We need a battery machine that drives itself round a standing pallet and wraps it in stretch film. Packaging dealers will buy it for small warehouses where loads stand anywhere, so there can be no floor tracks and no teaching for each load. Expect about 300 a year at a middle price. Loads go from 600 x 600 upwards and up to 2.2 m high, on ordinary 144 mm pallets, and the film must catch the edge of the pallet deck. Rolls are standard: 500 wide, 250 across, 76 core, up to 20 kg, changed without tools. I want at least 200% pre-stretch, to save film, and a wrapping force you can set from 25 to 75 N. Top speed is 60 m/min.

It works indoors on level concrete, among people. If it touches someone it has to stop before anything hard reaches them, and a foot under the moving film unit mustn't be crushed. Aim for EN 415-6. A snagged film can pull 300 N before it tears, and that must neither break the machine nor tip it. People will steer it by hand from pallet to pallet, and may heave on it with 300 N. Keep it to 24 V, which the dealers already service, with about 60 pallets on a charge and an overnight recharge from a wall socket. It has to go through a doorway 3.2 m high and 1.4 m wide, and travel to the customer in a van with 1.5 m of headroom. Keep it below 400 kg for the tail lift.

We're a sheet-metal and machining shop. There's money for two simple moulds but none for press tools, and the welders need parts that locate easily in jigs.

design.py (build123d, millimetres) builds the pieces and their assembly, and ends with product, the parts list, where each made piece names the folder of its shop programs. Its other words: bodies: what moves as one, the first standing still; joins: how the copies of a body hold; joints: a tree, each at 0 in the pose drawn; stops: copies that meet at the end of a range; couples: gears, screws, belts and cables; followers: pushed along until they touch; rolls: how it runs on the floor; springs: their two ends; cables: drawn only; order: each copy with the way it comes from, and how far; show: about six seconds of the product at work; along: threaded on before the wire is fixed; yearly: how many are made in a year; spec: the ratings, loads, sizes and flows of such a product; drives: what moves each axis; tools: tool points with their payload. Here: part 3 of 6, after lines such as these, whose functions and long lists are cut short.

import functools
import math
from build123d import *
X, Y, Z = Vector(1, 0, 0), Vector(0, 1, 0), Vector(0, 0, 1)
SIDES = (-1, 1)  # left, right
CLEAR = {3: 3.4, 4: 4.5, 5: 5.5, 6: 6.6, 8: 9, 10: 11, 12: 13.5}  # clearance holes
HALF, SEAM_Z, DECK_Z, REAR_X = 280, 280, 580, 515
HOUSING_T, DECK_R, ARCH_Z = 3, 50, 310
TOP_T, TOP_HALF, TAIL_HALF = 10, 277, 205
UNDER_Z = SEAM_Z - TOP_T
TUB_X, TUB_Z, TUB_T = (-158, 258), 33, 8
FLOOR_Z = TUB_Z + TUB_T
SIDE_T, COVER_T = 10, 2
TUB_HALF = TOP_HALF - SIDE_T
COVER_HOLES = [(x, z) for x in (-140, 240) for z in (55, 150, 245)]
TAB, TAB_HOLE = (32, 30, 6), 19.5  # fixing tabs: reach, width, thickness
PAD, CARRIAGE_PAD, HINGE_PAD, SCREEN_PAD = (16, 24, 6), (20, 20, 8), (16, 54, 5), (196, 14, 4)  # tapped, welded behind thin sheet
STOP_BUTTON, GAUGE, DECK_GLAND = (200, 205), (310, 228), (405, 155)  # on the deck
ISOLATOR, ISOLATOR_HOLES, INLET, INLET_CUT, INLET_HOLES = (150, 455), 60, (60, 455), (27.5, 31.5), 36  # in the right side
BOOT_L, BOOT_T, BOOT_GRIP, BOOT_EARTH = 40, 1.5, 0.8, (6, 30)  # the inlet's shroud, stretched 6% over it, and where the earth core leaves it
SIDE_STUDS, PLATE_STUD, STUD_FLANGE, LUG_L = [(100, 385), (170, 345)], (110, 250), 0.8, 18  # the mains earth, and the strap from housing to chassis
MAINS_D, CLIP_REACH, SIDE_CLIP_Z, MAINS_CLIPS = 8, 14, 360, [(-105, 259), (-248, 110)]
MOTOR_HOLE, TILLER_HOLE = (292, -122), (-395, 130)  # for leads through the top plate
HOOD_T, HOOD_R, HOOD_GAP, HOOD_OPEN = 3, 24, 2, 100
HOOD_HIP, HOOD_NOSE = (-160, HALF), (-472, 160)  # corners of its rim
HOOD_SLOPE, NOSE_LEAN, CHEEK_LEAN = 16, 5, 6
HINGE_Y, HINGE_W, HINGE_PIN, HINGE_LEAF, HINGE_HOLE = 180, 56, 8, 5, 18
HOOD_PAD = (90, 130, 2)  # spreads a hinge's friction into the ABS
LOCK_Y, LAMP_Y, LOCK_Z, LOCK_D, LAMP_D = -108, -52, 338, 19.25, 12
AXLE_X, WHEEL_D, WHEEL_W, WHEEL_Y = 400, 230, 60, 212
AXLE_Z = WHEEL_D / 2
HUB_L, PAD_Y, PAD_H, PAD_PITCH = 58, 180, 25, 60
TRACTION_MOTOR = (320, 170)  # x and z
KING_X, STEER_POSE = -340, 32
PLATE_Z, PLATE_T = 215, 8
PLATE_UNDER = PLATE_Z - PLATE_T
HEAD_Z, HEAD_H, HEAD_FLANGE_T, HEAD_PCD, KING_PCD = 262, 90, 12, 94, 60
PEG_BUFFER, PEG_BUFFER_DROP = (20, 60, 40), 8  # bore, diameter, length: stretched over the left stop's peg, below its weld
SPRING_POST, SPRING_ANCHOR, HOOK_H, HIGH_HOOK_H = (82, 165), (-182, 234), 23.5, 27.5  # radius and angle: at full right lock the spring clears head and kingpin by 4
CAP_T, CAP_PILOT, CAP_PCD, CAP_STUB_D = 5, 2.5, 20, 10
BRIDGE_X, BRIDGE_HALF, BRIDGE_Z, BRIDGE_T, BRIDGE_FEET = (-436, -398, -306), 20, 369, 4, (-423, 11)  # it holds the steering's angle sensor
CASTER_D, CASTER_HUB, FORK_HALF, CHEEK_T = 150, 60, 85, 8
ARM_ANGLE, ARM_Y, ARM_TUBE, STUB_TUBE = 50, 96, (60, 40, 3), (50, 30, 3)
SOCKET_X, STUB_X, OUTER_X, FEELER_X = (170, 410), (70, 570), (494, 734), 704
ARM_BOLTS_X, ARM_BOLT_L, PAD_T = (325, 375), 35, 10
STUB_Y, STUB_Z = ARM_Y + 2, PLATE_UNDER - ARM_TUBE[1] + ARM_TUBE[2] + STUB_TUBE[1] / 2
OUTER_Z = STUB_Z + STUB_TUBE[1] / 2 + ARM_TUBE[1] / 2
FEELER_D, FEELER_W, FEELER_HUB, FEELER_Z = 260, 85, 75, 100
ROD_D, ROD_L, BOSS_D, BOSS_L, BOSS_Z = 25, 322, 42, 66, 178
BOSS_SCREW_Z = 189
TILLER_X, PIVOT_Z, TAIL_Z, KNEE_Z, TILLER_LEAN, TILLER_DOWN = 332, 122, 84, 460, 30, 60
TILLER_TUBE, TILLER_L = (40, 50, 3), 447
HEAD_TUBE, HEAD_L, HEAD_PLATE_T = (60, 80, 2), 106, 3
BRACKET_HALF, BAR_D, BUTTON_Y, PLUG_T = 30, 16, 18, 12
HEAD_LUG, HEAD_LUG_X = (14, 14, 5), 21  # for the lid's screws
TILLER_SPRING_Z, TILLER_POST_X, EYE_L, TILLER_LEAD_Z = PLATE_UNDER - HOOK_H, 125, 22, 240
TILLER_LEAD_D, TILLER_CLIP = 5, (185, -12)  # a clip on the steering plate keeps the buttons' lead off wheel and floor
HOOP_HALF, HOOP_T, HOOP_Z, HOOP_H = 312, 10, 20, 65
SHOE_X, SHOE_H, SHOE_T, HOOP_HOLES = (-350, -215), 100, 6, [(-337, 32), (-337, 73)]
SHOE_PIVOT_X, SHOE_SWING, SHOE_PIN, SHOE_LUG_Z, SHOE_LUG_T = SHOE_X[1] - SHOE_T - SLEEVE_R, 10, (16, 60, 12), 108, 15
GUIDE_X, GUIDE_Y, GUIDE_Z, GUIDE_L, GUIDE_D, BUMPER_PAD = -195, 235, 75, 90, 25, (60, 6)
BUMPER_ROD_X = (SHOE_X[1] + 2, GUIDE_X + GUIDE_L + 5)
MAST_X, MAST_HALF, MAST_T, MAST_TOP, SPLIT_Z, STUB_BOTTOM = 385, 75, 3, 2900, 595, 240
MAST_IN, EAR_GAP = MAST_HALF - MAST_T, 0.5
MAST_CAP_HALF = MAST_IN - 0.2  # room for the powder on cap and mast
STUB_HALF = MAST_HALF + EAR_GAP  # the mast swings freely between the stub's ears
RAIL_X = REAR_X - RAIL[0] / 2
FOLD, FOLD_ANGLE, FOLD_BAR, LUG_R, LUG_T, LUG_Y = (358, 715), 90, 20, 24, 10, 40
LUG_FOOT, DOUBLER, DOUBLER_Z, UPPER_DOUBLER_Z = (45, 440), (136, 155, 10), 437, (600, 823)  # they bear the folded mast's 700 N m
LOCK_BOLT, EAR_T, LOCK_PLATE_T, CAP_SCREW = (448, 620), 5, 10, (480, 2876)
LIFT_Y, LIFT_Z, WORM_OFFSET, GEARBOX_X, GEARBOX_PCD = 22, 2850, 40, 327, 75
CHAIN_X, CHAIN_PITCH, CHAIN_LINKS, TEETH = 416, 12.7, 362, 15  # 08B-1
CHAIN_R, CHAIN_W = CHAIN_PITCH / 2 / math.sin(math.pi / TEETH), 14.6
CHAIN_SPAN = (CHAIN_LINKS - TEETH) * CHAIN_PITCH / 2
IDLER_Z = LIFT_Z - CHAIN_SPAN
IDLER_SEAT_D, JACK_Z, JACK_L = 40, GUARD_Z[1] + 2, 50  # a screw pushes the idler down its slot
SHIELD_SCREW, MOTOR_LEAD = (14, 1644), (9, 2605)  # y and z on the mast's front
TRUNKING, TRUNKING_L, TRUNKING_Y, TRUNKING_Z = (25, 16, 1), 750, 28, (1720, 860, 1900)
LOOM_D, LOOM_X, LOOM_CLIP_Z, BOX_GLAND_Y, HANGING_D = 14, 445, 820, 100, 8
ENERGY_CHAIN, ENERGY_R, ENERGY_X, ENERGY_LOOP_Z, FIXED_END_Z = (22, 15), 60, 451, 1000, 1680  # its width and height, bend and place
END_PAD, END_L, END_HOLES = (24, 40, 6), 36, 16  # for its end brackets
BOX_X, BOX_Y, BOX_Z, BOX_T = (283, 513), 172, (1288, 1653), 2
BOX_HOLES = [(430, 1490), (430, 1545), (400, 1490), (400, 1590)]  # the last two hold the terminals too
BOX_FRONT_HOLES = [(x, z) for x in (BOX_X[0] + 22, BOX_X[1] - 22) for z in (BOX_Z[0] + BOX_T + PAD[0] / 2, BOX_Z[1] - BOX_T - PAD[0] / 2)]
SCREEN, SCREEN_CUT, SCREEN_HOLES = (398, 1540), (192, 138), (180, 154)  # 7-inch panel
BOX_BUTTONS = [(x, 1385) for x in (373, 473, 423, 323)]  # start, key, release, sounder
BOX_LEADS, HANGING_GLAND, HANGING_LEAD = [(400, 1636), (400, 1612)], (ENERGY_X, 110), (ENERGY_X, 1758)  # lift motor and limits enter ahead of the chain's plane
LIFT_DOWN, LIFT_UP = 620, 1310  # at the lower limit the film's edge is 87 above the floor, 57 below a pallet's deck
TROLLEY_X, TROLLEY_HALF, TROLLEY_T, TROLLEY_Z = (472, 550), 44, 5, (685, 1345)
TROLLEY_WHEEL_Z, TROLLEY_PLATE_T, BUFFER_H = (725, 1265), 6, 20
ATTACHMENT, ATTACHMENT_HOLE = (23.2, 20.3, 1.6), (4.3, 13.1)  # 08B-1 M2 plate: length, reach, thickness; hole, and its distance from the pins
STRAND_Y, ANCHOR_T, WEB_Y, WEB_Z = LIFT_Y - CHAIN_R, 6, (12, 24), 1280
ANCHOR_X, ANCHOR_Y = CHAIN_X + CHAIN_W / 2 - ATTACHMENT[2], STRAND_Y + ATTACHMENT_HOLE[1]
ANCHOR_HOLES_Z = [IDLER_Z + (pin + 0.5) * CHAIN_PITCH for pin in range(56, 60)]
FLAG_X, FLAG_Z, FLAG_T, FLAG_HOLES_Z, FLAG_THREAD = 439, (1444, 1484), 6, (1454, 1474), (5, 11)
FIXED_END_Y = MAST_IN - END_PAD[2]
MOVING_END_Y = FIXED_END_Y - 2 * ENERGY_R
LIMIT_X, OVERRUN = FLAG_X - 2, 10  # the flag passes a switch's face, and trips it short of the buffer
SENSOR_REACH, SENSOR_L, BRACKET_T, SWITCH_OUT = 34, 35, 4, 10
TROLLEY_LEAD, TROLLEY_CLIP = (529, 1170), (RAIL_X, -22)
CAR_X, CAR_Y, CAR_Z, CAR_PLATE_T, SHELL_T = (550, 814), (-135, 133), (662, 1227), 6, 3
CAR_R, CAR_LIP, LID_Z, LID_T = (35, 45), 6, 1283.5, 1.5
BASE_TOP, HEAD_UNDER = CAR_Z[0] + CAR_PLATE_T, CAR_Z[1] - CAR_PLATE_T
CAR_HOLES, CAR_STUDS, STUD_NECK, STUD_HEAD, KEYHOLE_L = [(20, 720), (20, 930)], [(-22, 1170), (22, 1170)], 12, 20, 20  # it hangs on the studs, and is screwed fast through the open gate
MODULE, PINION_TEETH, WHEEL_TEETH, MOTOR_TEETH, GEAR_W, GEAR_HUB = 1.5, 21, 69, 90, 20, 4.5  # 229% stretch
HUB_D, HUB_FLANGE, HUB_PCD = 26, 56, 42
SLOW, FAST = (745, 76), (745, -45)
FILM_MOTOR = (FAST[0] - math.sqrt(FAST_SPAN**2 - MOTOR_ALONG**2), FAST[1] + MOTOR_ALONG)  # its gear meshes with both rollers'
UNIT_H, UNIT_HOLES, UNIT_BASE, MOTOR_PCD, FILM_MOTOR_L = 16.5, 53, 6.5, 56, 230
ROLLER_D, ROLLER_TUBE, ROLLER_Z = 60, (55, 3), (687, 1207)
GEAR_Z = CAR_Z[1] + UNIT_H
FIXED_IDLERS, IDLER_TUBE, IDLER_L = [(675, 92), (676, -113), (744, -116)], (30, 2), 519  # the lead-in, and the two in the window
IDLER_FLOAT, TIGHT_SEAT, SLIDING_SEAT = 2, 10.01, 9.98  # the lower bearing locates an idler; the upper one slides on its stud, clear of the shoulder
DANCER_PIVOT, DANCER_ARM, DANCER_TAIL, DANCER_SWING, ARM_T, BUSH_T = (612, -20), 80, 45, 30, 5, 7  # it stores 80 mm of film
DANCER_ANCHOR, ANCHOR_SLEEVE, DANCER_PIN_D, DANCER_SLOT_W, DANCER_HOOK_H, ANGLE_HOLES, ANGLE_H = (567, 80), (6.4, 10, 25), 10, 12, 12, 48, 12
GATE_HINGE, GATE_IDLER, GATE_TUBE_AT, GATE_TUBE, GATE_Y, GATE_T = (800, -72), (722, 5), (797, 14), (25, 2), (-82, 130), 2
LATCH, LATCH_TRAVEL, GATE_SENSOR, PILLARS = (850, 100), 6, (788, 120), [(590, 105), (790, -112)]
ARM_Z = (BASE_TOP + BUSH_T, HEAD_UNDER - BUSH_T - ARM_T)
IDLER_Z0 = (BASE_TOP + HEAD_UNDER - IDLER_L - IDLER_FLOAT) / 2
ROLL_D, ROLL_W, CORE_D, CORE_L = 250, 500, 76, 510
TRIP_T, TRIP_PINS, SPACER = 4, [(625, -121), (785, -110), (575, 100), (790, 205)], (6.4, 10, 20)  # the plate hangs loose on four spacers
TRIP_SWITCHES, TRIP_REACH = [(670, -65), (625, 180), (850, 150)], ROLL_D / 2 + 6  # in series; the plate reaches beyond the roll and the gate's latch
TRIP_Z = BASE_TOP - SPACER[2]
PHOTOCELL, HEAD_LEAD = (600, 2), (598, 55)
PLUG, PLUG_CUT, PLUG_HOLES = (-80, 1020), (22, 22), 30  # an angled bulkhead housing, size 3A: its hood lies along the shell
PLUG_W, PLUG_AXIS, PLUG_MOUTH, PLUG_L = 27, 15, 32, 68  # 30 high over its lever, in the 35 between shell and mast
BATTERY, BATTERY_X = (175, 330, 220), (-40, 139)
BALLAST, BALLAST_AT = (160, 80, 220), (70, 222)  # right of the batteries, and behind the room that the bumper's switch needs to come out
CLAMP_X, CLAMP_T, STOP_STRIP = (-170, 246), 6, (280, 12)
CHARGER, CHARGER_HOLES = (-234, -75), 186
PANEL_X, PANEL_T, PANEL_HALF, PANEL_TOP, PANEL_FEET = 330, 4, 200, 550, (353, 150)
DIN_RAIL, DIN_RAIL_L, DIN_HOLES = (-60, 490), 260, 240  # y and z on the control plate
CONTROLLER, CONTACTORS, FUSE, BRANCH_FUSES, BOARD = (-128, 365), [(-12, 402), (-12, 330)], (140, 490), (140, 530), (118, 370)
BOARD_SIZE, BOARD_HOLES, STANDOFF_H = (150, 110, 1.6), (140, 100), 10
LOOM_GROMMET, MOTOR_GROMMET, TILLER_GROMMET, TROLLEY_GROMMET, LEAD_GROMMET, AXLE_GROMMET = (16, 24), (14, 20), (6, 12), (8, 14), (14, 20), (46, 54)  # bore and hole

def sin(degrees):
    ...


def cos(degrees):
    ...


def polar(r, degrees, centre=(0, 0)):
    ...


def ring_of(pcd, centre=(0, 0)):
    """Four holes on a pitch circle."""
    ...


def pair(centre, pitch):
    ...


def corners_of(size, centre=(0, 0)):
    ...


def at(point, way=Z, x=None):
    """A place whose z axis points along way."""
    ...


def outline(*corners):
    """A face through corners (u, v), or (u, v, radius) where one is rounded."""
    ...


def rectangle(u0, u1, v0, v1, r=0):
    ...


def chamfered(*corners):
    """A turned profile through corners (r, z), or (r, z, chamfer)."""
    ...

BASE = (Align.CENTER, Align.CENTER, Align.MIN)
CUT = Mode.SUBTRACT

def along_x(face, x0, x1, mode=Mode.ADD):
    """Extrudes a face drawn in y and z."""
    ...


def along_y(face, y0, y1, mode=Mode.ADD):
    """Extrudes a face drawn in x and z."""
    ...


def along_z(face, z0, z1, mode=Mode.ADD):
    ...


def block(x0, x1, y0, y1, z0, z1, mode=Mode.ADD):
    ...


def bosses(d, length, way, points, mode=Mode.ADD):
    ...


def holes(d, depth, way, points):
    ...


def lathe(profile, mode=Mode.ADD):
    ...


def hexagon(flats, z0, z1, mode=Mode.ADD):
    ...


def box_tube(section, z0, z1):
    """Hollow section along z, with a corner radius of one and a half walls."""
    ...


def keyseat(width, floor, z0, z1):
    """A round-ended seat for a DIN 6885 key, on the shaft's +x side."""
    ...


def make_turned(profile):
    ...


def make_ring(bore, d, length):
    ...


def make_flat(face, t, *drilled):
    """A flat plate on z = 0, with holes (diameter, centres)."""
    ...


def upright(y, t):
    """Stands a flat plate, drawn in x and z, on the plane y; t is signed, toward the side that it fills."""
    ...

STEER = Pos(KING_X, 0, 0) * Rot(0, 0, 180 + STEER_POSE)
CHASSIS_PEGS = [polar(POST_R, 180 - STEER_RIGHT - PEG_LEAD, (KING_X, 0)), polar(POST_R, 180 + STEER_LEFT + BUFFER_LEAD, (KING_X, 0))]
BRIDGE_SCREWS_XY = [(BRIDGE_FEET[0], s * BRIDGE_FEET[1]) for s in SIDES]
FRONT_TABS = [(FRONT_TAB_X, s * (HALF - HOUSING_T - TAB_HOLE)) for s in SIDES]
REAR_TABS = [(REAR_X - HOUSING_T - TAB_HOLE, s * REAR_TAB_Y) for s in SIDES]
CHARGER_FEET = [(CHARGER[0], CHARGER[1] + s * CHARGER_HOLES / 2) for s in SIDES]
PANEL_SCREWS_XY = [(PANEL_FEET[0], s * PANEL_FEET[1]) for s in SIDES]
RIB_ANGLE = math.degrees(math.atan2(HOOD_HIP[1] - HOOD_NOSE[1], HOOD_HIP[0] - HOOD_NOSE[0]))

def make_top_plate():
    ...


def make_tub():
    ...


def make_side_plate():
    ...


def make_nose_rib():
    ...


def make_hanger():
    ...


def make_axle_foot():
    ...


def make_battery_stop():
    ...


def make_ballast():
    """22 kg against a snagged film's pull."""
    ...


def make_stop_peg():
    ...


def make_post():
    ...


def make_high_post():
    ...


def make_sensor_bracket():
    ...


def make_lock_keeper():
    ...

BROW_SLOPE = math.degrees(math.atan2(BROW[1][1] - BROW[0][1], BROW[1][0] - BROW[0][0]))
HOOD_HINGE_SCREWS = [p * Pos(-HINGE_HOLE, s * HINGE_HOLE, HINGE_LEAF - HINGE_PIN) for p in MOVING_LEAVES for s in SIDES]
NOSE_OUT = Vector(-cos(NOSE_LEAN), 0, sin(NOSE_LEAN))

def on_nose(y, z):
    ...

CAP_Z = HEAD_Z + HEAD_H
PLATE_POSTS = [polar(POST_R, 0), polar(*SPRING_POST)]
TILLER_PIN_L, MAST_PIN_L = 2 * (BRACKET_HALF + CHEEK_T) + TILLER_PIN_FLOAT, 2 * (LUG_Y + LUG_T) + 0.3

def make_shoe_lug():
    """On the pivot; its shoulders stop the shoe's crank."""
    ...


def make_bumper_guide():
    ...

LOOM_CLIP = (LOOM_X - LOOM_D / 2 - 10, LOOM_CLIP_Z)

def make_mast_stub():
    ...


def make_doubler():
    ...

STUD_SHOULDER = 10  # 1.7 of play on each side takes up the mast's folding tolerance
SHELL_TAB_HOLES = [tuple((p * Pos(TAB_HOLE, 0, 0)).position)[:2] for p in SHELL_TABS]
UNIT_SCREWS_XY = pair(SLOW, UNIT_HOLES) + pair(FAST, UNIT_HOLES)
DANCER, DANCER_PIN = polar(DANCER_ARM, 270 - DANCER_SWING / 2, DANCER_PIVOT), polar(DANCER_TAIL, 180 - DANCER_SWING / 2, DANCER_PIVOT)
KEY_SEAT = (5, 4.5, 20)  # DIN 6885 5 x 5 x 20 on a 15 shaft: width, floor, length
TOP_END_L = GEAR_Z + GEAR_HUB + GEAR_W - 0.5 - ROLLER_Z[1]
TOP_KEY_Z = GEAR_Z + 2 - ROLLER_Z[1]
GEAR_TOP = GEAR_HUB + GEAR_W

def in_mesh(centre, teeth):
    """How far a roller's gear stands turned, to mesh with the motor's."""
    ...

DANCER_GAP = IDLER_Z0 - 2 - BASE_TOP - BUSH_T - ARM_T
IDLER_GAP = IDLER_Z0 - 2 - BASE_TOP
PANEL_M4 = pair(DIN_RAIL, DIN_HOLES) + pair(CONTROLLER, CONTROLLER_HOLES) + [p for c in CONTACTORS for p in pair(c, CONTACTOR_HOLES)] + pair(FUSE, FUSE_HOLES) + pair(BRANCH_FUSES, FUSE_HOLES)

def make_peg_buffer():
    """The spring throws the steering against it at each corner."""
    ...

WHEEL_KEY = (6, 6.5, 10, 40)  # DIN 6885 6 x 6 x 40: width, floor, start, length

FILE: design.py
def make_half_shaft():
    with BuildPart() as shaft:
        lathe(chamfered((0, -110), (12.5, -110), (12.5, 0), (10, 0), (10, HUB_L - 0.5, 1), (0, HUB_L - 0.5)))
        keyseat(*WHEEL_KEY[:3], WHEEL_KEY[2] + WHEEL_KEY[3])
        holes(8, 22, -Z, [(0, 0, HUB_L - 0.5)])
    return shaft.part


def make_wheel_centre():
    r, w = WHEEL_D / 2 - 15, WHEEL_W + 6
    with BuildPart() as centre:
        lathe([(10, 0), (24, 0), (26, 46, 4), (r - 7, 44, 4), (r - 7, 6), (r, 6), (r, w), (r - 6, w, 1.5), (r - 12, 53, 6), (24, 55, 6), (19, HUB_L), (10, HUB_L)])
        block(0, 12.8, -3, 3, 0, HUB_L, CUT)
    return centre.part


def make_tread(d, under, z0, z1, r):
    return make_turned([(under / 2, z0), (d / 2, z0, r), (d / 2, z1, r), (under / 2, z1)])


def make_wheel_bearings(hub):
    """Two 6204 bearings and their spacer, as one piece that stays with the axle."""
    return make_turned([(10, 0), (12.5, 0), (12.5, 1), (23.5, 1), (23.5, 15), (12.5, 15), (12.5, hub - 15), (23.5, hub - 15), (23.5, hub - 1), (12.5, hub - 1), (12.5, hub), (10, hub)])


def make_caster_centre():
    h, r = CASTER_HUB, CASTER_D / 2 - 10
    return make_turned([(23.5, 1), (28.5, 1), (30, 27, 4), (r - 6, 27, 4), (r - 5, 5), (r, 5), (r, h - 5), (r - 5, h - 5), (r - 6, h - 27, 4), (30, h - 27, 4), (28.5, h - 1), (23.5, h - 1), (23.5, h - 15), (21.5, h - 15), (21.5, 15), (23.5, 15)])


def make_feeler_rim():
    h, mid = FEELER_HUB, FEELER_HUB / 2
    half = [(23.5, 22.5), (23.5, mid - 1), (26, mid - 1), (26, 10, 5), (44, 10, 5), (50, 33, 5), (67, 36), (67, 33.5), (52, 30)]
    with BuildPart() as rim:
        lathe([(21.5, mid + 22.5), *[(c[0], mid + c[1], *c[2:]) for c in half], *[(c[0], mid - c[1], *c[2:]) for c in half[::-1]], (21.5, mid - 22.5)])
        bosses(11, 32, Z, [(*p, mid - 16) for p in ring_of(70)])  # rim bolts
    return rim.part


def make_feeler_tyre():
    r, mid, w = FEELER_D / 2, FEELER_HUB / 2, FEELER_W / 2
    half = [(52, 30), (67, 33.5), (76, w, 16), (r - 4, w, 30)]
    with BuildPart() as tyre:
        lathe([*[(c[0], mid + c[1], *c[2:]) for c in half], (r + 1.4, mid, 120), *[(c[0], mid - c[1], *c[2:]) for c in half[::-1]]])
        for s in SIDES:  # block tread
            with Locations((0, 0, mid + s * 26)):
                with PolarLocations(r - 1, 24, 3.75 * s):
                    Box(16, 7, 34, rotation=(0, -s * 20, 0), mode=CUT)
            lathe([(r - 5, mid + s * 8), (r + 3, mid + s * 8), (r + 3, mid + s * 12), (r - 5, mid + s * 12)], CUT)
    return tyre.part


def make_fixed_leaf():
    """On the pin; the fin stops the open hood."""
    swing, w = HOOD_OPEN + BROW_SLOPE - HOOD_SLOPE, HINGE_W / 2
    drop = HINGE_PIN - HINGE_LEAF
    fin = [(-r * cos(swing) - drop * sin(swing), r * sin(swing) - drop * cos(swing)) for r in (9, 15)]
    with BuildPart() as leaf:
        along_z(outline((8, -w), (28, -w, 5), (28, w, 5), (8, w)), -HINGE_PIN, -drop)
        for s in SIDES:
            block(0, 8, s * 10, s * w, -HINGE_PIN, -drop)
            bosses(14, w - 10, Y * s, [(0, s * 10, 0)])
        bosses(6, 20, Y, [(0, -10, 0)])
        along_y(outline(*fin, (7, 14), (15, -drop), (9, -drop), (8, 5)), -6, 6)
        holes(CLEAR[5], HINGE_LEAF, Z, [(HINGE_HOLE, s * HINGE_HOLE, -HINGE_PIN) for s in SIDES])
    return leaf.part


def make_moving_leaf():
    w, drop = HINGE_W / 2, HINGE_PIN - HINGE_LEAF
    with BuildPart() as leaf:
        along_z(outline((-8, -w), (-28, -w, 5), (-28, w, 5), (-8, w)), -HINGE_PIN, -drop)
        block(-8, -1, -9.8, 9.8, -HINGE_PIN, -drop)
        bosses(14, 19.6, Y, [(0, -9.8, 0)])
        holes(6, 20, Y, [(0, -10, 0)])
        holes(CLEAR[5], HINGE_LEAF, Z, [(-HINGE_HOLE, s * HINGE_HOLE, -HINGE_PIN) for s in SIDES])
    return leaf.part


def make_lock_barrel():
    return make_turned([(7, -20), (9.5, -20), (9.5, 0), (12, 0), (12, 3, 1.5), (7, 3)])


def make_lock_plug():
    with BuildPart() as plug:
        bosses(13.9, 25, Z, [(0, 0, -22)])
        block(-1, 1, -4, 4, 0, 3, CUT)  # keyway
    return plug.part


def make_lock_cam():
    with BuildPart() as cam:
        along_z(rectangle(-9, 45, -9, 9, 4), -24, -22)
    return cam.part


def make_stop_body():
    """With its yellow collar."""
    return make_turned([(9.2, -14), (11, -14), (11, 0), (38, 0), (36, 16, 3), (24, 17), (23, 10), (9.2, 10)])


def make_stop_head():
    return make_turned([(0, -4), (9.1, -4), (9.1, 15), (20, 15), (20, 34, 7), (0, 34)])


def make_stop_contacts():
    with BuildPart() as contacts:
        block(-15, 15, -15, 15, -20, -14)
        block(-10, 10, -19, 19, -47, -20)
    return contacts.part


def make_button(d, deep):
    return make_turned([(0, -deep), (d / 2 - 1.5, -deep), (d / 2 - 1.5, -14), (d / 2, -14), (d / 2, 0), (d / 2 + 3, 0), (d / 2 + 3, 3, 1), (d / 2 - 1, 3), (d / 2 - 1, 6, 1.5), (0, 6)])


def make_key_switch():
    with BuildPart() as switch:
        add(make_button(22, 35))
        along_x(rectangle(-10, 10, 5, 28, 4), -1.2, 1.2)
    return switch.part


def make_sounder():
    with BuildPart() as sounder:
        add(make_button(22, 35))
        lathe([(0, 3), (14, 3), (14, 14, 3), (0, 14)])  # lens
        holes(2, 6, -Z, [(*p, 14) for p in (*ring_of(12), (0, 0))])
    return sounder.part


def make_gauge():
    with BuildPart() as gauge:
        along_z(rectangle(-35, 35, -16, 16, 3), 0, 3)
        block(-19.5, 19.5, -11.5, 11.5, -22, 0)
        block(-17, 17, -8, 8, 2.5, 3, CUT)
        holes(CLEAR[4], 3, Z, pair((0, 0), 56))
    return gauge.part


def make_screen():
    w, h = SCREEN_CUT
    with BuildPart() as screen:
        along_z(rectangle(-w / 2 - 8, w / 2 + 8, -h / 2 - 15, h / 2 + 15, 5), 0, 5)
        block(0.5 - w / 2, w / 2 - 0.5, 0.5 - h / 2, h / 2 - 0.5, -32, 0)
        block(-77, 77, -43, 43, 4, 5, CUT)
        holes(CLEAR[4], 5, Z, corners_of(SCREEN_HOLES))
    return screen.part


def make_gland(d, flats, cable):
    with BuildPart() as gland:
        hexagon(flats, 0, 6)
        lathe([(0, -11), (d / 2, -11), (d / 2, 6), (flats / 2 - 0.5, 6), (flats / 2 - 0.5, 22, 2), (0, 22)])
        holes(cable + 0.4, 33, Z, [(0, 0, -11)])
    return gland.part


def make_trunking():
    with BuildPart() as trunking:
        box_tube(TRUNKING, 0, TRUNKING_L)
    return trunking.part


def make_sensor():
    """Its face is on z = 0, its lock nut 10 behind."""
    with BuildPart() as sensor:
        bosses(12, SENSOR_L, -Z, [(0, 0, 0)])
        hexagon(17, -14, -10)
    return sensor.part


def make_safety_switch():
    with BuildPart() as switch:
        add(make_sensor())
        holes(6.1, 22, -Z, [(0, 0, 0)])
    return switch.part


def make_switch_plunger():
    return make_turned([(0, -8), (3, -8), (3, SWITCH_OUT, 1), (0, SWITCH_OUT)])


def make_angle_sensor():
    with BuildPart() as sensor:
        Cylinder(18, ANGLE_H - 2, align=BASE)
        along_z(rectangle(-6, 6, -ANGLE_HOLES / 2 - 6, ANGLE_HOLES / 2 + 6, 5), 0, 3)
        holes(18.1, ANGLE_H, Z, [(0, 0)])
        holes(CLEAR[4], 3, Z, [(0, s * ANGLE_HOLES / 2) for s in SIDES])
    return sensor.part


def make_latch_body():
    """An index plunger, on its hexagon."""
    with BuildPart() as body:
        hexagon(14, 0, 7)
        bosses(12, 20, -Z, [(0, 0, 0)])
        holes(6.06, 27, Z, [(0, 0, -20)])
    return body.part


def make_latch_knob():
    return make_turned([(0, -20 - LATCH_TRAVEL), (3, -20 - LATCH_TRAVEL, 0.5), (3, 7.3), (7.5, 7.3), (7.5, 16, 4), (12.5, 22, 2), (12.5, 31, 6), (0, 31)])


def make_isolator():
    """Behind the sheet, whose outer face is on z = 0."""
    with BuildPart() as switch:
        along_z(rectangle(-ISOLATOR_HOLES / 2 - 7, ISOLATOR_HOLES / 2 + 7, -16, 16, 8), -HOUSING_T - 3, -HOUSING_T)
        bosses(44, 44, -Z, [(0, 0, -HOUSING_T)])
        bosses(22, 20, Z, [(0, 0, -HOUSING_T)])
        bosses(8, 8, -Z, [(*p, -HOUSING_T - 44) for p in pair((0, 0), 24)])  # M8 terminals
        holes(12, 16, -Z, [(0, 0, 20 - HOUSING_T)])
        holes(CLEAR[4], 3, -Z, [(*p, -HOUSING_T) for p in pair((0, 0), ISOLATOR_HOLES)])
    return switch.part


def make_isolator_key():
    with BuildPart() as key:
        bosses(12, 22, Z, [(0, 0, 1)])
        along_y(rectangle(-24, 24, 21, 36, 5), -3, 3)
    return key.part


def inlet_section(wall=0):
    w, h = [size / 2 - 0.3 + wall for size in INLET_CUT]
    return rectangle(-w, w, -h, h, 2 + wall)


def make_inlet():
    with BuildPart() as inlet:
        along_z(rectangle(-22, 22, -17, 17, 5), 0, 3)
        along_z(inlet_section(), -25, 0)
        along_z(rectangle(-12.25, 12.25, -13.5, 3, 2), -14, 3, CUT)
        for x, y in (*pair((0, -3), 14), (0, -7)):
            block(x - 1, x + 1, y - 2, y + 2, -14, -2)  # pins
        along_z(rectangle(-12, 12, 6, 14, 1), 3, 4)  # fuse drawer
        holes(CLEAR[3], 3, Z, pair((0, 0), INLET_HOLES))
    return inlet.part


def make_inlet_boot():
    """From the sheet's inner face, over the inlet's terminals."""
    with BuildPart() as boot:
        along_z(inlet_section(BOOT_T), -BOOT_L, 0)
        bosses(MAINS_D + 2 * BOOT_T, 10, -Z, [(0, 0, -BOOT_L)])
        along_z(inlet_section(-BOOT_GRIP), BOOT_T - BOOT_L, 0, CUT)
        holes(MAINS_D + 0.2, BOOT_L + 10, -Z, [(0, 0, 0)])
        holes(3.4, INLET_CUT[1], Y, [(BOOT_EARTH[0], 0, -BOOT_EARTH[1])])
    return boot.part


def make_earth_stud():
    """ISO 13918 PT, M5 x 12."""
    return make_turned(chamfered((0, 0), (3.25, 0), (3.25, STUD_FLANGE), (2.5, STUD_FLANGE), (2.5, 12, 0.5), (0, 12)))


def make_earth_lug():
    with BuildPart() as lug:
        along_z(rectangle(-5, 5, -5, 5, 5), 0, 1)
        block(0, 9, -2, 2, 0, 1)
        bosses(4.4, LUG_L - 8, X, [(8, 0, 2)])
        holes(5.3, 1, Z, [(0, 0)])
    return lug.part


def make_terminal_boot():
    return make_turned([(8.7, 0), (12, 0), (12, 16, 3), (6, 26), (3.6, 26), (3.6, 23), (8.7, 15)])


def make_end_bracket():
    """The energy chain runs along its y."""
    w, h = ENERGY_CHAIN
    with BuildPart() as bracket:
        block(-w / 2, w / 2, -END_L / 2, END_L / 2, 0, h)
        block(3 - w / 2, w / 2 - 3, -END_L / 2, END_L / 2, 3, h, CUT)
        holes(CLEAR[4], 3, Z, [(0, s * END_HOLES / 2) for s in SIDES])
    return bracket.part


MOTOR_AXIS, LIFT_MOTOR_L, LIFT_BRAKE_L = GEARBOX_X - MAST_X, 92, 54


def make_lift_gearbox():
    """On its flange, with z along the output and y up."""
    mid, side = -MOTOR_AXIS, WORM_OFFSET + 24
    with BuildPart() as box:
        along_z(outline((-48, -52, 24), (side, -52, 10), (side, 54, 24), (-48, 54, 36)), mid - 34, mid + 34)
        for y in (-34, -4, 26):  # pockets between the ribs of its side
            for z in (mid - 20, mid + 20):
                block(side - 7, side, y - 11, y + 11, z - 9, z + 9, CUT)
        bosses(90, mid + 42, Z, [(0, 0, 0)])
        bosses(52, 108, Y, [(WORM_OFFSET, -68, mid)])
        along_y(rectangle(WORM_OFFSET - 45, WORM_OFFSET + 45, mid - 45, mid + 45, 22), -72, -62)  # motor flange
        bosses(9, 5, Y, [(x, -62, z) for x, z in corners_of((64, 64), (WORM_OFFSET, mid))])  # its screws
        with Locations((0, 0, mid + 40)):
            with PolarLocations(30, 8, 22.5):
                Box(14, 12, 8, mode=CUT)  # pockets between the cover's ribs
        bosses(42, 3, Z, [(0, 0, mid + 42)])  # seal boss
        bosses(8, 3, Z, [(*p, mid + 42) for p in ring_of(GEARBOX_PCD + 3)])  # cover screws
        holes(6.5, 68, Z, [(side - 10, y, mid - 34) for y in (-42, 38)])  # foot holes
        holes(25.1, 2 * mid, Z, [(0, 0, 0)])
        holes(6, 14, Z, ring_of(GEARBOX_PCD))
    return box.part


def make_lift_motor():
    return make_ring(0, 84, LIFT_MOTOR_L)


def make_lift_brake():
    with BuildPart() as bell:
        lathe(chamfered((0, 0), (43, 0), (43, 34, 3), (35, 34), (35, LIFT_BRAKE_L, 4), (0, LIFT_BRAKE_L)))
        bosses(16, 92, Y, [(0, -46, 16)])  # brush caps
    return bell.part


LIFT_KEY, SPROCKET_HUB = (6, 5.5, 1, 20), 24.4

def make_lift_output():
    with BuildPart() as shaft:
        lathe(chamfered((0, -3.1), (9, -3.1, 0.5), (9, SPROCKET_HUB), (12.5, SPROCKET_HUB), (12.5, CHAIN_X - GEARBOX_X + 44, 1), (0, CHAIN_X - GEARBOX_X + 44)))
        keyseat(*LIFT_KEY[:3], LIFT_KEY[2] + LIFT_KEY[3])
        holes(6, 16, Z, [(0, 0, -3.1)])
    return shaft.part


def sprocket_teeth():
    """08B-1, with a gap on +x."""
    Cylinder(33, 7.2)
    with PolarLocations(CHAIN_R, TEETH):
        Cylinder(4.35, 8, mode=CUT)
    for k in range(TEETH):
        along_z(Rot(0, 0, 360 * k / TEETH) * outline((CHAIN_R - 1, -4.1), (CHAIN_R + 4, -6.2), (CHAIN_R + 4, 6.2), (CHAIN_R - 1, 4.1)), -4, 4, CUT)


def make_drive_sprocket():
    with BuildPart() as sprocket:
        sprocket_teeth()
        Cylinder(22.5, SPROCKET_HUB, align=BASE)
        Cylinder(9, 60, mode=CUT)
        block(0, 11.8, -3, 3, -4, 30, CUT)
    return sprocket.part


def make_idler_sprocket():
    with BuildPart() as sprocket:
        sprocket_teeth()
        Cylinder(20, 11)
        Cylinder(9.05, 12, mode=CUT)
    return sprocket.part


def make_chain():
    """From the top sprocket, which turns about z; its side plates are drawn as bands."""

    def roller(k):
        s = k % (CHAIN_LINKS / 2)
        x, y = polar(CHAIN_R, 360 * s / TEETH) if s <= TEETH / 2 else (-CHAIN_R, (TEETH / 2 - s) * CHAIN_PITCH)
        return (x, y) if k < CHAIN_LINKS / 2 else (-x, -y - CHAIN_SPAN)

    outer, inner = (rectangle(-r, r, -CHAIN_SPAN - r, r, r) for r in (CHAIN_R + 5.9, CHAIN_R - 5.9))
    with BuildPart() as chain:
        along_z(outer - inner, 3.9, CHAIN_W / 2)
        along_z(outer - inner, -CHAIN_W / 2, -3.9)
        with Locations(*[roller(k) for k in range(CHAIN_LINKS)]):
            Cylinder(4.25, 7.8)
    return chain.part


def make_chain_attachment():
    """An M2 outer plate, where it stands out beside the chain; on the middle of its link."""
    (length, reach, t), (d, offset) = ATTACHMENT, ATTACHMENT_HOLE
    return make_flat(outline((5.9, -length / 2), (reach, -length / 2, 3), (reach, length / 2, 3), (5.9, length / 2)), t, (d, [(offset, s * CHAIN_PITCH / 2) for s in SIDES]))


def make_cable_clip(d):
    """On its screw hole; the cable runs along y."""
    centre = (d / 2 + 10, -7.5, d / 2 + 2)
    with BuildPart() as clip:
        block(-7, centre[0], -7.5, 7.5, 0, 2)
        bosses(d + 4, 15, Y, [centre])
        holes(d + 0.2, 15, Y, [centre])
        holes(CLEAR[6], 2, Z, [(0, 0)])
    return clip.part


def make_grommet(bore, hole, t):
    """In a sheet from z = 0 to t."""
    lip = hole / 2 + 0.8
    return make_turned([(bore / 2, -2), (lip, -2, 1), (lip, 0), (hole / 2, 0), (hole / 2, t), (lip, t), (lip, t + 2, 1), (bore / 2, t + 2)])


def make_flange_housing():
    r = UNIT_HOLES / 2
    with BuildPart() as housing:
        along_z(outline((0, -r - 16, 6.5), (21, 0, 18), (0, r + 16, 6.5), (-21, 0, 18)), 0, UNIT_BASE)
        Cylinder(17.5, 14, align=BASE)
        holes(22.1, 14, Z, [(0, 0)])
        holes(CLEAR[6], UNIT_BASE, Z, [(0, s * r) for s in SIDES])
    return housing.part


def make_film_motor():
    with BuildPart() as motor:
        lathe(chamfered((0, -FILM_MOTOR_L), (35, -FILM_MOTOR_L, 4), (35, -85), (36, -85), (36, 0, 1), (20, 0), (20, 3), (10.05, 3), (10.05, -21), (0, -21)))
        holes(5, 12, -Z, ring_of(MOTOR_PCD))
    return motor.part


def make_film_shaft():
    """In the same frame as a roller's top end."""
    with BuildPart() as shaft:
        lathe(chamfered((0, -11), (10, -11), (10, GEAR_Z - ROLLER_Z[1]), (7.49, GEAR_Z - ROLLER_Z[1]), (7.49, TOP_END_L, 0.5), (0, TOP_END_L)))
        keyseat(KEY_SEAT[0], KEY_SEAT[1], TOP_KEY_Z, TOP_KEY_Z + KEY_SEAT[2])
        holes(5, 14, -Z, [(0, 0, TOP_END_L)])
    return shaft.part


def make_photocell():
    with BuildPart() as cell:
        along_z(rectangle(-25, 25, -22, 22, 3), 0, 20)
        holes(14, 1, Y, [(0, -22, 10)])  # lens
        holes(4, 10, Z, pair((0, 0), 34))
    return cell.part


def make_film_roll():
    end, wall = (CORE_L - ROLL_W) / 2, CORE_D / 2 + 7
    return make_turned([(CORE_D / 2, 0), (wall, 0), (wall, end), (ROLL_D / 2, end), (ROLL_D / 2, end + ROLL_W), (wall, end + ROLL_W), (wall, CORE_L), (CORE_D / 2, CORE_L)])


def plug_section(w):
    return rectangle(-w / 2, w / 2, PLUG_AXIS - w / 2, PLUG_AXIS + w / 2, 3)


def make_socket():
    """On its flange; its mouth looks along y."""
    w, top = PLUG_W / 2, PLUG_AXIS + PLUG_W / 2
    with BuildPart() as socket:
        along_z(rectangle(-20, 20, -14, 14, 5), 0, 3)
        along_x(outline((-13, 3), (18, 3), (18, top - 1.5), (-13, top - 1.5, 18)), -12, 12)
        along_y(plug_section(PLUG_W), 18, PLUG_MOUTH)
        along_y(plug_section(21.2), PLUG_MOUTH - 10, PLUG_MOUTH, CUT)
        for s in SIDES:  # locking lever
            along_x(outline((21, 9, 4), (PLUG_MOUTH + 14, 9, 4), (PLUG_MOUTH + 14, top + 1.5), (PLUG_MOUTH + 4, top + 1.5), (21, 19, 4)), *sorted((s * w, s * (w + 1.2))))
        block(-w, w, PLUG_MOUTH + 4, PLUG_MOUTH + 14, top + 0.3, top + 1.5)
        holes(CLEAR[3], 3, Z, pair((0, 0), PLUG_HOLES))
    return socket.part


def make_plug():
    with BuildPart() as plug:
        along_y(plug_section(21), PLUG_MOUTH - 10, PLUG_MOUTH)  # insert
        along_y(plug_section(PLUG_W - 0.2), PLUG_MOUTH, PLUG_MOUTH + PLUG_L - 20)
        bosses(22, PLUG_L, Y, [(0, PLUG_MOUTH, PLUG_AXIS)])  # gland
    return plug.part


def make_battery():
    x, y, z = BATTERY
    with BuildPart() as battery:
        along_z(rectangle(2 - x / 2, x / 2 - 2, 2 - y / 2, y / 2 - 2, 6), 0, z - 25)
        along_z(rectangle(-x / 2, x / 2, -y / 2, y / 2, 8), z - 25, z)
        bosses(18, 14, Z, [(45, s * 130, z) for s in SIDES])  # M8 terminals
    return battery.part


def make_unit(w, h, deep, pitch, screw, *terminals):
    """A cased unit on z = 0, with a fixing ear at each end and studs on its face."""
    ear = 2 * screw
    with BuildPart() as unit:
        along_z(rectangle(-w / 2, w / 2, -h / 2, h / 2, 4), 0, deep)
        along_z(rectangle(-pitch / 2 - ear * 0.75, pitch / 2 + ear * 0.75, -ear, ear, 2), 0, 3)
        holes(CLEAR[screw], 3, Z, pair((0, 0), pitch))
        if terminals:
            bosses(9, 8, Z, [(*p, deep) for p in terminals])
    return unit.part


def make_charger():
    with BuildPart() as charger:
        add(make_unit(168, 90, 65, CHARGER_HOLES, 6))
        along_z(rectangle(35, 59.5, -8.5, 8.5, 2), 48, 65, CUT)  # IEC 60320 C18 inlet
    return charger.part


def make_din_rail():
    with BuildPart() as rail:  # EN 60715, 35 x 7.5
        along_x(outline((-17.5, 7.5), (-17.5, 6.5), (-13.5, 6.5), (-13.5, 0), (13.5, 0), (13.5, 6.5), (17.5, 6.5), (17.5, 7.5), (12.5, 7.5), (12.5, 1), (-12.5, 1), (-12.5, 7.5)), -DIN_RAIL_L / 2, DIN_RAIL_L / 2)
        holes(CLEAR[4], 1, Z, pair((0, 0), DIN_HOLES))
    return rail.part


def make_rail_unit(w, h, deep):
    with BuildPart() as unit:
        block(-w / 2, w / 2, -h / 2, h / 2, 4, deep)
        block(-w / 2, w / 2, -17.55, 17.55, 6.45, 7.5, CUT)
        block(-w / 2, w / 2, -15, 15, 4, 7, CUT)
    return unit.part


# Frames of the moving groups
ARM = STEER * Rot(0, 0, ARM_ANGLE)
KNEE = STEER * Pos(TILLER_X, 0, KNEE_Z)
LEAN = KNEE * Rot(0, -TILLER_LEAN, 0)
FLIP = Rot(180, 0, 0)
SOCKET = ARM * at((0, ARM_Y, PLATE_UNDER - ARM_TUBE[1] / 2), X)
OUTER_ARM = ARM * at((0, STUB_Y, OUTER_Z), X)
FEELER = ARM * Pos(FEELER_X, STUB_Y, FEELER_Z)
REAR_WHEELS = [at((AXLE_X, s * WHEEL_Y, AXLE_Z), Y * s, Z) for s in SIDES]
CASTERS = [STEER * at((0, -s * FORK_HALF, CASTER_D / 2), Y * -s) for s in SIDES]
SHOE_PIVOTS = [Pos(SHOE_PIVOT_X, s * GUIDE_Y, SHOE_LUG_Z - SHOE_PIN[1]) for s in SIDES]
BUMPER_RODS = [at((BUMPER_ROD_X[0], s * GUIDE_Y, GUIDE_Z), X) for s in SIDES]
TILLER_PIN = STEER * at((TILLER_X, -BRACKET_HALF - CHEEK_T, PIVOT_Z), Y)
MAST_PIN = at((FOLD[0], -LUG_Y - LUG_T, FOLD[1]), Y)
TRACTION = at((TRACTION_MOTOR[0], 50, TRACTION_MOTOR[1]), -Y)
GEARBOX = at((MAST_X, LIFT_Y, LIFT_Z), -X, -Y)
LIFT_MOTOR = at((GEARBOX_X, LIFT_Y - WORM_OFFSET, LIFT_Z - 72), -Z)
TOP_SPROCKET, IDLER_SPROCKET = at((CHAIN_X, LIFT_Y, LIFT_Z), -X, -Y), at((CHAIN_X, LIFT_Y, IDLER_Z), -X, Y)
STUDS = [at((RAIL_X, s * TROLLEY_HALF, z), Y * s) for z in TROLLEY_WHEEL_Z for s in SIDES]
TROLLEY_WHEELS = [p * Pos(0, 0, STUD_SHOULDER) for p in STUDS]
LOWER_TIE_Z, UPPER_TIE_Z = TROLLEY_Z[0] - LIFT_DOWN - BUFFER_H - TROLLEY_PLATE_T, TROLLEY_Z[1] + LIFT_UP + BUFFER_H
BRACKETS = [at((BUMPER_ROD_X[1] + SWITCH_OUT + 10, s * GUIDE_Y, FLOOR_Z), -X, Z) for s in SIDES]
BRACKETS += [at((LIMIT_X - 10, -MAST_IN, z), X) for z in (FLAG_Z[0] - LIFT_DOWN + OVERRUN, FLAG_Z[1] + LIFT_UP - OVERRUN)]
SWITCHES = [p * Pos(SENSOR_REACH, 0, 10) for p in BRACKETS[:2]] + [at((*p, BASE_TOP - 10), -Z) for p in TRIP_SWITCHES]
SENSORS = [p * Pos(SENSOR_REACH, 0, 10) for p in BRACKETS[2:]]
ANGLE_SENSORS = [Pos(*DANCER_PIVOT, CAR_Z[1]), Pos(KING_X, 0, BRIDGE_Z) * Rot(0, 0, 90)]
GATE_SENSOR_PLACE, LATCH_PLACE = at((*GATE_SENSOR, CAR_Z[1] - 10), -Z), Pos(*LATCH, ARM_Z[1] + ARM_T + 20.5)
GEAR_SHAFTS = [Pos(*p, ROLLER_Z[1]) * Rot(0, 0, turn) for p, turn in ((FILM_MOTOR, 0), (SLOW, in_mesh(SLOW, WHEEL_TEETH)), (FAST, in_mesh(FAST, PINION_TEETH)))]
GEARS = [p * Pos(0, 0, GEAR_Z - ROLLER_Z[1]) for p in GEAR_SHAFTS]
FLANGE_UNITS = [Pos(*p, z) * Rot(0, 0, 90) for z in (BASE_TOP, CAR_Z[1]) for p in (SLOW, FAST)]
IDLER_ENDS = [place for p in (DANCER, GATE_IDLER, *FIXED_IDLERS) for place in (Pos(*p, IDLER_Z0), Pos(*p, IDLER_Z0 + IDLER_L) * FLIP)]
STUD_SEATS = [p * Pos(0, 0, -2 - k % 2 * IDLER_FLOAT) for k, p in enumerate(IDLER_ENDS)]
BUSHES = [place for p in (DANCER_PIVOT, GATE_HINGE) for place in (Pos(*p, BASE_TOP), Pos(*p, HEAD_UNDER) * FLIP)]
TRIP_SPACERS = [Pos(*p, TRIP_Z) for p in TRIP_PINS]
CARRIAGE_STUDS = [at((TROLLEY_X[1], y, z), X) for y, z in CAR_STUDS]
ENERGY_ENDS = [at((ENERGY_X, y, z), -Y) for y, z in ((FIXED_END_Y, FIXED_END_Z), (MOVING_END_Y, sum(FLAG_Z) / 2))]
ISOLATOR_PLACE, INLET_PLACE = [at((x, HALF, z), Y) for x, z in (ISOLATOR, INLET)]
EARTH_STUDS = [at((x, HALF - HOUSING_T, z), -Y, way) for (x, z), way in zip(SIDE_STUDS, (Z, -Z))] + [Pos(*PLATE_STUD, SEAM_Z)]
SIDE_PAD = at((INLET[0] - CLIP_REACH, HALF - HOUSING_T, SIDE_CLIP_Z), -Y)
POSTS = [(x + 45, s * 130, FLOOR_Z + BATTERY[2]) for x in BATTERY_X for s in SIDES]
JACK = Pos(MAST_X + MAST_T + DOUBLER[2] + PAD[0] / 2, LIFT_Y, JACK_Z)
LOCK = at(on_nose(LOCK_Y, LOCK_Z), NOSE_OUT, Y)
STOP = Pos(*STOP_BUTTON, DECK_Z)
GLANDS = [Pos(*DECK_GLAND, DECK_Z), at((LOOM_X, BOX_GLAND_Y, BOX_Z[0]), -Z)]
HANGING_PLACE = Pos(*HANGING_GLAND, BOX_Z[1])
MAST_GROMMETS = [at((MAST_X, *MOTOR_LEAD), X), at((HANGING_LEAD[0], MAST_IN, HANGING_LEAD[1]), Y)]
CLIPS = [at((*TROLLEY_CLIP, TROLLEY_Z[1] - TROLLEY_PLATE_T), -Z, Y), SIDE_PAD * Pos(0, 0, PAD[2]), *[at((*p, SEAM_Z), Z, way) for p, way in zip(MAINS_CLIPS, (-Y, X))]]
LOOM_CLIP_PLACE = at((LOOM_CLIP[0], MAST_HALF, LOOM_CLIP[1]), Y)
TILLER_CLIP_PLACE = STEER * at((*TILLER_CLIP, PLATE_Z), Z, -X)
CLIP_SCREWS = [*CLIPS, TILLER_CLIP_PLACE]
LIMIT_Y = SENSOR_REACH - MAST_IN
TRUNKINGS = [at((MAST_X + MAST_T + TRUNKING[1] / 2, y, z), Z, Y) for y, z in zip((TRUNKING_Y, LIMIT_Y, LIMIT_Y), TRUNKING_Z)]
SCREW_PADS = [at((CAP_SCREW[0], s * (MAST_CAP_HALF - MAST_T), CAP_SCREW[1]), Y * -s) for s in SIDES] + [at((x, MAST_IN, z), -Y) for x, z in (*BOX_HOLES, LOOM_CLIP)]
SCREW_PADS += [JACK] + [at((x, BOX_Y - BOX_T, z), -Y, Z) for x, z in BOX_FRONT_HOLES] + [SIDE_PAD]
STOP_REACH = STOP_STRIP[1] / 2 - 1  # a battery's foot is 2 inside its lid
BATTERY_STOPS = [Pos(sum(BATTERY_X) / 2, s * (BATTERY[1] / 2 + STOP_REACH), FLOOR_Z) for s in SIDES] + [at((x + s * (BATTERY[0] / 2 + STOP_REACH), 0, FLOOR_Z), Z, Y) for s, x in zip(SIDES, BATTERY_X)]
BOX_STRIP = at((BOX_HOLES[2][0], MAST_HALF + BOX_T, SCREEN[1]), Y, Z)
SCREEN_PLACE = at((SCREEN[0], BOX_Y, SCREEN[1]), Y)
BOX_KEYS = [at((x, BOX_Y, z), Y) for x, z in BOX_BUTTONS]
PLUG_PLACE = at((CAR_X[0], *PLUG), -X, -Y)
TILLER_LID = LEAN * Pos(0, 0, TILLER_L + HEAD_PLATE_T + HEAD_L)
TILLER_BUTTONS = [TILLER_LID * Pos(0, s * BUTTON_Y, HEAD_PLATE_T) for s in SIDES]
HEAD_LUGS = [TILLER_LID * Pos(s * HEAD_LUG_X, 0, -HEAD_LUG[2]) for s in SIDES]


def on_panel(point, out=0):
    return at((PANEL_X - out, *point), -X, -Y)


def up(places, z):
    return [p * Pos(0, 0, z) for p in places]


# Screws and washers, each with z pointing out of its hole
COVER_SCREWS = [at((x, s * (TOP_HALF + COVER_T), z), Y * s) for s in SIDES for x, z in COVER_HOLES]
AXLE_SCREWS = [at((AXLE_X + k * PAD_PITCH / 2, s * PAD_Y, AXLE_Z), -Z) for s in SIDES for k in SIDES]
END_WASHERS = [*up(REAR_WHEELS, HUB_L), *up(CASTERS, CASTER_HUB), FEELER * FLIP, TILLER_PIN * Pos(0, 0, TILLER_PIN_L), MAST_PIN * Pos(0, 0, MAST_PIN_L)]
END_SCREWS = up(END_WASHERS, 4)
SPROCKET_WASHER = TOP_SPROCKET * FLIP * Pos(0, 0, 3.6)
HEAD_SCREWS = [Pos(*p, SEAM_Z + HEAD_FLANGE_T) for p in ring_of(HEAD_PCD, (KING_X, 0))]
KINGPIN_SCREWS = [STEER * at((*p, PLATE_UNDER), -Z) for p in ring_of(KING_PCD)]
CAP_SCREWS = [STEER * Pos(*p, CAP_Z + CAP_T) for p in ring_of(CAP_PCD)]
ARM_BOLTS = [ARM * at((x, STUB_Y - STUB_TUBE[0] / 2 - ARM_BOLT_L, STUB_Z), -Y) for x in ARM_BOLTS_X]
ARM_NUTS = [ARM * at((x, ARM_Y - ARM_TUBE[0] / 2 - PAD_T, STUB_Z), -Y) for x in ARM_BOLTS_X]
ROD_BOLTS = [ARM * at(Vector(FEELER_X, STUB_Y, BOSS_SCREW_Z) + way * (ROD_D / 2 + 12), way) for way in (X, -Y)]
TILLER_SCREWS = up(HEAD_LUGS, HEAD_LUG[2] + HEAD_PLATE_T)
HOOP_SCREWS = [at((x, s * (HOOP_HALF + SHOE_T), z), Y * s) for s in SIDES for x, z in HOOP_HOLES]
HOUSING_SCREWS = [Pos(*p, SEAM_Z + TAB[2]) for p in FRONT_TABS] + [at((*p, UNDER_Z), -Z) for p in REAR_TABS]
FOOT_SCREWS = [Pos(*p, SEAM_Z + PANEL_T) for p in PANEL_SCREWS_XY] + [Pos(*p, SEAM_Z + 3) for p in CHARGER_FEET] + [Pos(*p, SEAM_Z + BRIDGE_T) for p in BRIDGE_SCREWS_XY]
CLAMP_SCREWS = [Pos(x, 0, SEAM_Z + CLAMP_T) for x in CLAMP_X]
PANEL_SCREWS = [on_panel(p, 1 if k < 2 else 3) for k, p in enumerate(PANEL_M4)]
STANDOFFS = [on_panel(p) for p in corners_of(BOARD_HOLES, BOARD)]
BOARD_SCREWS = up(STANDOFFS, STANDOFF_H + BOARD_SIZE[2])
HINGE_NUTS = [p * Pos(0, 0, -HINGE_LEAF - HOOD_T - HOOD_PAD[2]) * FLIP for p in HOOD_HINGE_SCREWS]
LOCK_BOLTS = [at((LOCK_BOLT[0], s * (STUB_HALF + EAR_T), LOCK_BOLT[1]), Y * s) for s in SIDES]
MAST_SCREWS = [at((CAP_SCREW[0], s * MAST_HALF, CAP_SCREW[1]), Y * s) for s in SIDES] + [at((x, MAST_HALF + BOX_T, z), Y) for x, z in BOX_HOLES[:2]] + [at((MAST_X, *SHIELD_SCREW), -X), LOOM_CLIP_PLACE * Pos(0, 0, 2)]
TERMINAL_SCREWS = [at((x, MAST_HALF + BOX_T + 3, z), Y) for x, z in BOX_HOLES[2:]]
GEARBOX_SCREWS = [at((MAST_X + MAST_T, *p), X) for p in ring_of(GEARBOX_PCD, (LIFT_Y, LIFT_Z))]
ANCHOR_SCREWS = [at((CHAIN_X + CHAIN_W / 2, ANCHOR_Y, z), X) for z in ANCHOR_HOLES_Z]
FLAG_SCREWS = [at((FLAG_X + FLAG_T, sum(WEB_Y) / 2, z), X) for z in FLAG_HOLES_Z]
BRACKET_SCREWS = [p * Pos(0, s * END_HOLES / 2, 3) for p in ENERGY_ENDS for s in SIDES]
BOX_SCREWS = [at((x, BOX_Y, z), Y) for x, z in BOX_FRONT_HOLES]
INLET_SCREWS = [INLET_PLACE * Pos(*p, 3) for p in pair((0, 0), INLET_HOLES)]
ANGLE_SCREWS = [p * Pos(0, s * ANGLE_HOLES / 2, 3) for p in ANGLE_SENSORS for s in SIDES]
LARGE_WASHERS = up(TRIP_SPACERS, SPACER[2]) + [Pos(*DANCER_ANCHOR, CAR_Z[1] + ANCHOR_SLEEVE[2])]
TRIP_SCREWS = [p * Pos(0, 0, -TRIP_T) * FLIP for p in TRIP_SPACERS]
CARRIAGE_SCREWS = [at((CAR_X[0] + SHELL_T, y, z), X) for y, z in CAR_HOLES]
UNIT_SCREWS = [Pos(*p, z + UNIT_BASE) for z in (BASE_TOP, CAR_Z[1]) for p in UNIT_SCREWS_XY]
PLATE_SCREWS = [Pos(*p, CAR_Z[1]) for p in SHELL_TAB_HOLES]
MOTOR_SCREWS = [Pos(*p, CAR_Z[1]) for p in ring_of(MOTOR_PCD, FILM_MOTOR)]
GEAR_WASHERS = up(GEAR_SHAFTS, TOP_END_L + 0.5)
ROLLER_SCREWS = [p * Pos(0, 0, -reach) * FLIP for p, reach in zip(STUD_SEATS, [DANCER_GAP + ARM_T] * 4 + [IDLER_GAP + CAR_PLATE_T] * 6)]
LID_SCREWS = [Pos(*p, LID_Z) for p in PILLARS]
SMALL_SCREWS = [Pos(*p, DECK_Z + 3) for p in pair(GAUGE, 56)] + [ISOLATOR_PLACE * Pos(*p, 0) for p in pair((0, 0), ISOLATOR_HOLES)]
SOCKET_SCREWS = [PLUG_PLACE * Pos(*p, 3) for p in pair((0, 0), PLUG_HOLES)]
SMALL_NUTS = [p * Pos(0, 0, -6) * FLIP for p in SMALL_SCREWS]
PHOTOCELL_SCREWS = [at((*p, LID_Z - LID_T), -Z) for p in pair(PHOTOCELL, 34)]
HUB_SCREWS = [GEARS[1] * Pos(*p, GEAR_TOP) for p in ring_of(HUB_PCD)]
SCREEN_SCREWS = [SCREEN_PLACE * Pos(*p, 5) for p in corners_of(SCREEN_HOLES)]


def copies(piece, places):
    return [place * piece for place in places]


def strung(ends):
    return at(ends[0], (ends[1] - ends[0]).normalized())


if __name__ == "__main__":
    assembly = Compound(children=[
        Pos(0, 0, UNDER_Z) * make_top_plate(),  # Top plate-1
        Location() * make_tub(),  # Tub-1
        *copies(make_side_plate(), [upright(s * TUB_HALF, s * SIDE_T) for s in SIDES]),  # Side plate
        *copies(make_nose_rib(), [Pos(TUB_X[0] - 1, s * 262, UNDER_Z) * Rot(0, 0, s * RIB_ANGLE) * upright(-3, 6) for s in SIDES]),  # Nose rib
        *copies(make_hanger(), [upright(s * (PAD_Y - 4), s * 8) for s in SIDES]),  # Hanger
        *copies(make_axle_foot(), [Pos(AXLE_X, s * PAD_Y, AXLE_Z + PAD_H) for s in SIDES]),  # Axle foot
        *copies(make_battery_stop(), BATTERY_STOPS),  # Battery stop
        Pos(*BALLAST_AT, FLOOR_Z) * make_ballast(),  # Ballast-1
        *copies(make_stop_peg(), [at((*p, UNDER_Z), -Z) for p in CHASSIS_PEGS] + [STEER * Pos(*PLATE_POSTS[0], PLATE_Z)]),  # Stop peg
        at((*CHASSIS_PEGS[1], UNDER_Z - PEG_BUFFER_DROP), -Z) * make_peg_buffer(),  # Peg buffer-1
        STEER * at((TILLER_POST_X, 0, PLATE_UNDER), -Z) * make_post(),  # Post-1
        *copies(make_high_post(), [STEER * Pos(*PLATE_POSTS[1], PLATE_Z), at((*SPRING_ANCHOR, UNDER_Z), -Z)]),  # High post
        Pos(*TILLER_HOLE, UNDER_Z) * make_grommet(*LEAD_GROMMET, TOP_T),  # Nose grommet-1
        Pos(*MOTOR_HOLE, UNDER_Z) * make_grommet(*AXLE_GROMMET, TOP_T),  # Axle grommet-1
        *copies(make_sensor_bracket(), BRACKETS),  # Sensor bracket
        Pos(HOOD_NOSE[0] + 24, 0, SEAM_Z) * upright(LOCK_Y + 34, 4) * make_lock_keeper(),  # Lock keeper-1
        *copies(make_bumper_guide(), [at((GUIDE_X, s * GUIDE_Y, GUIDE_Z), X) for s in SIDES]),  # Bumper guide
        *copies(make_shoe_lug(), [Pos(SHOE_PIVOT_X, s * GUIDE_Y, SHOE_LUG_Z) for s in SIDES]),  # Shoe lug

        Location() * make_mast_stub(),  # Mast stub-1
        at((MAST_X + MAST_T, 0, 0), X) * make_doubler(),  # Doubler-1
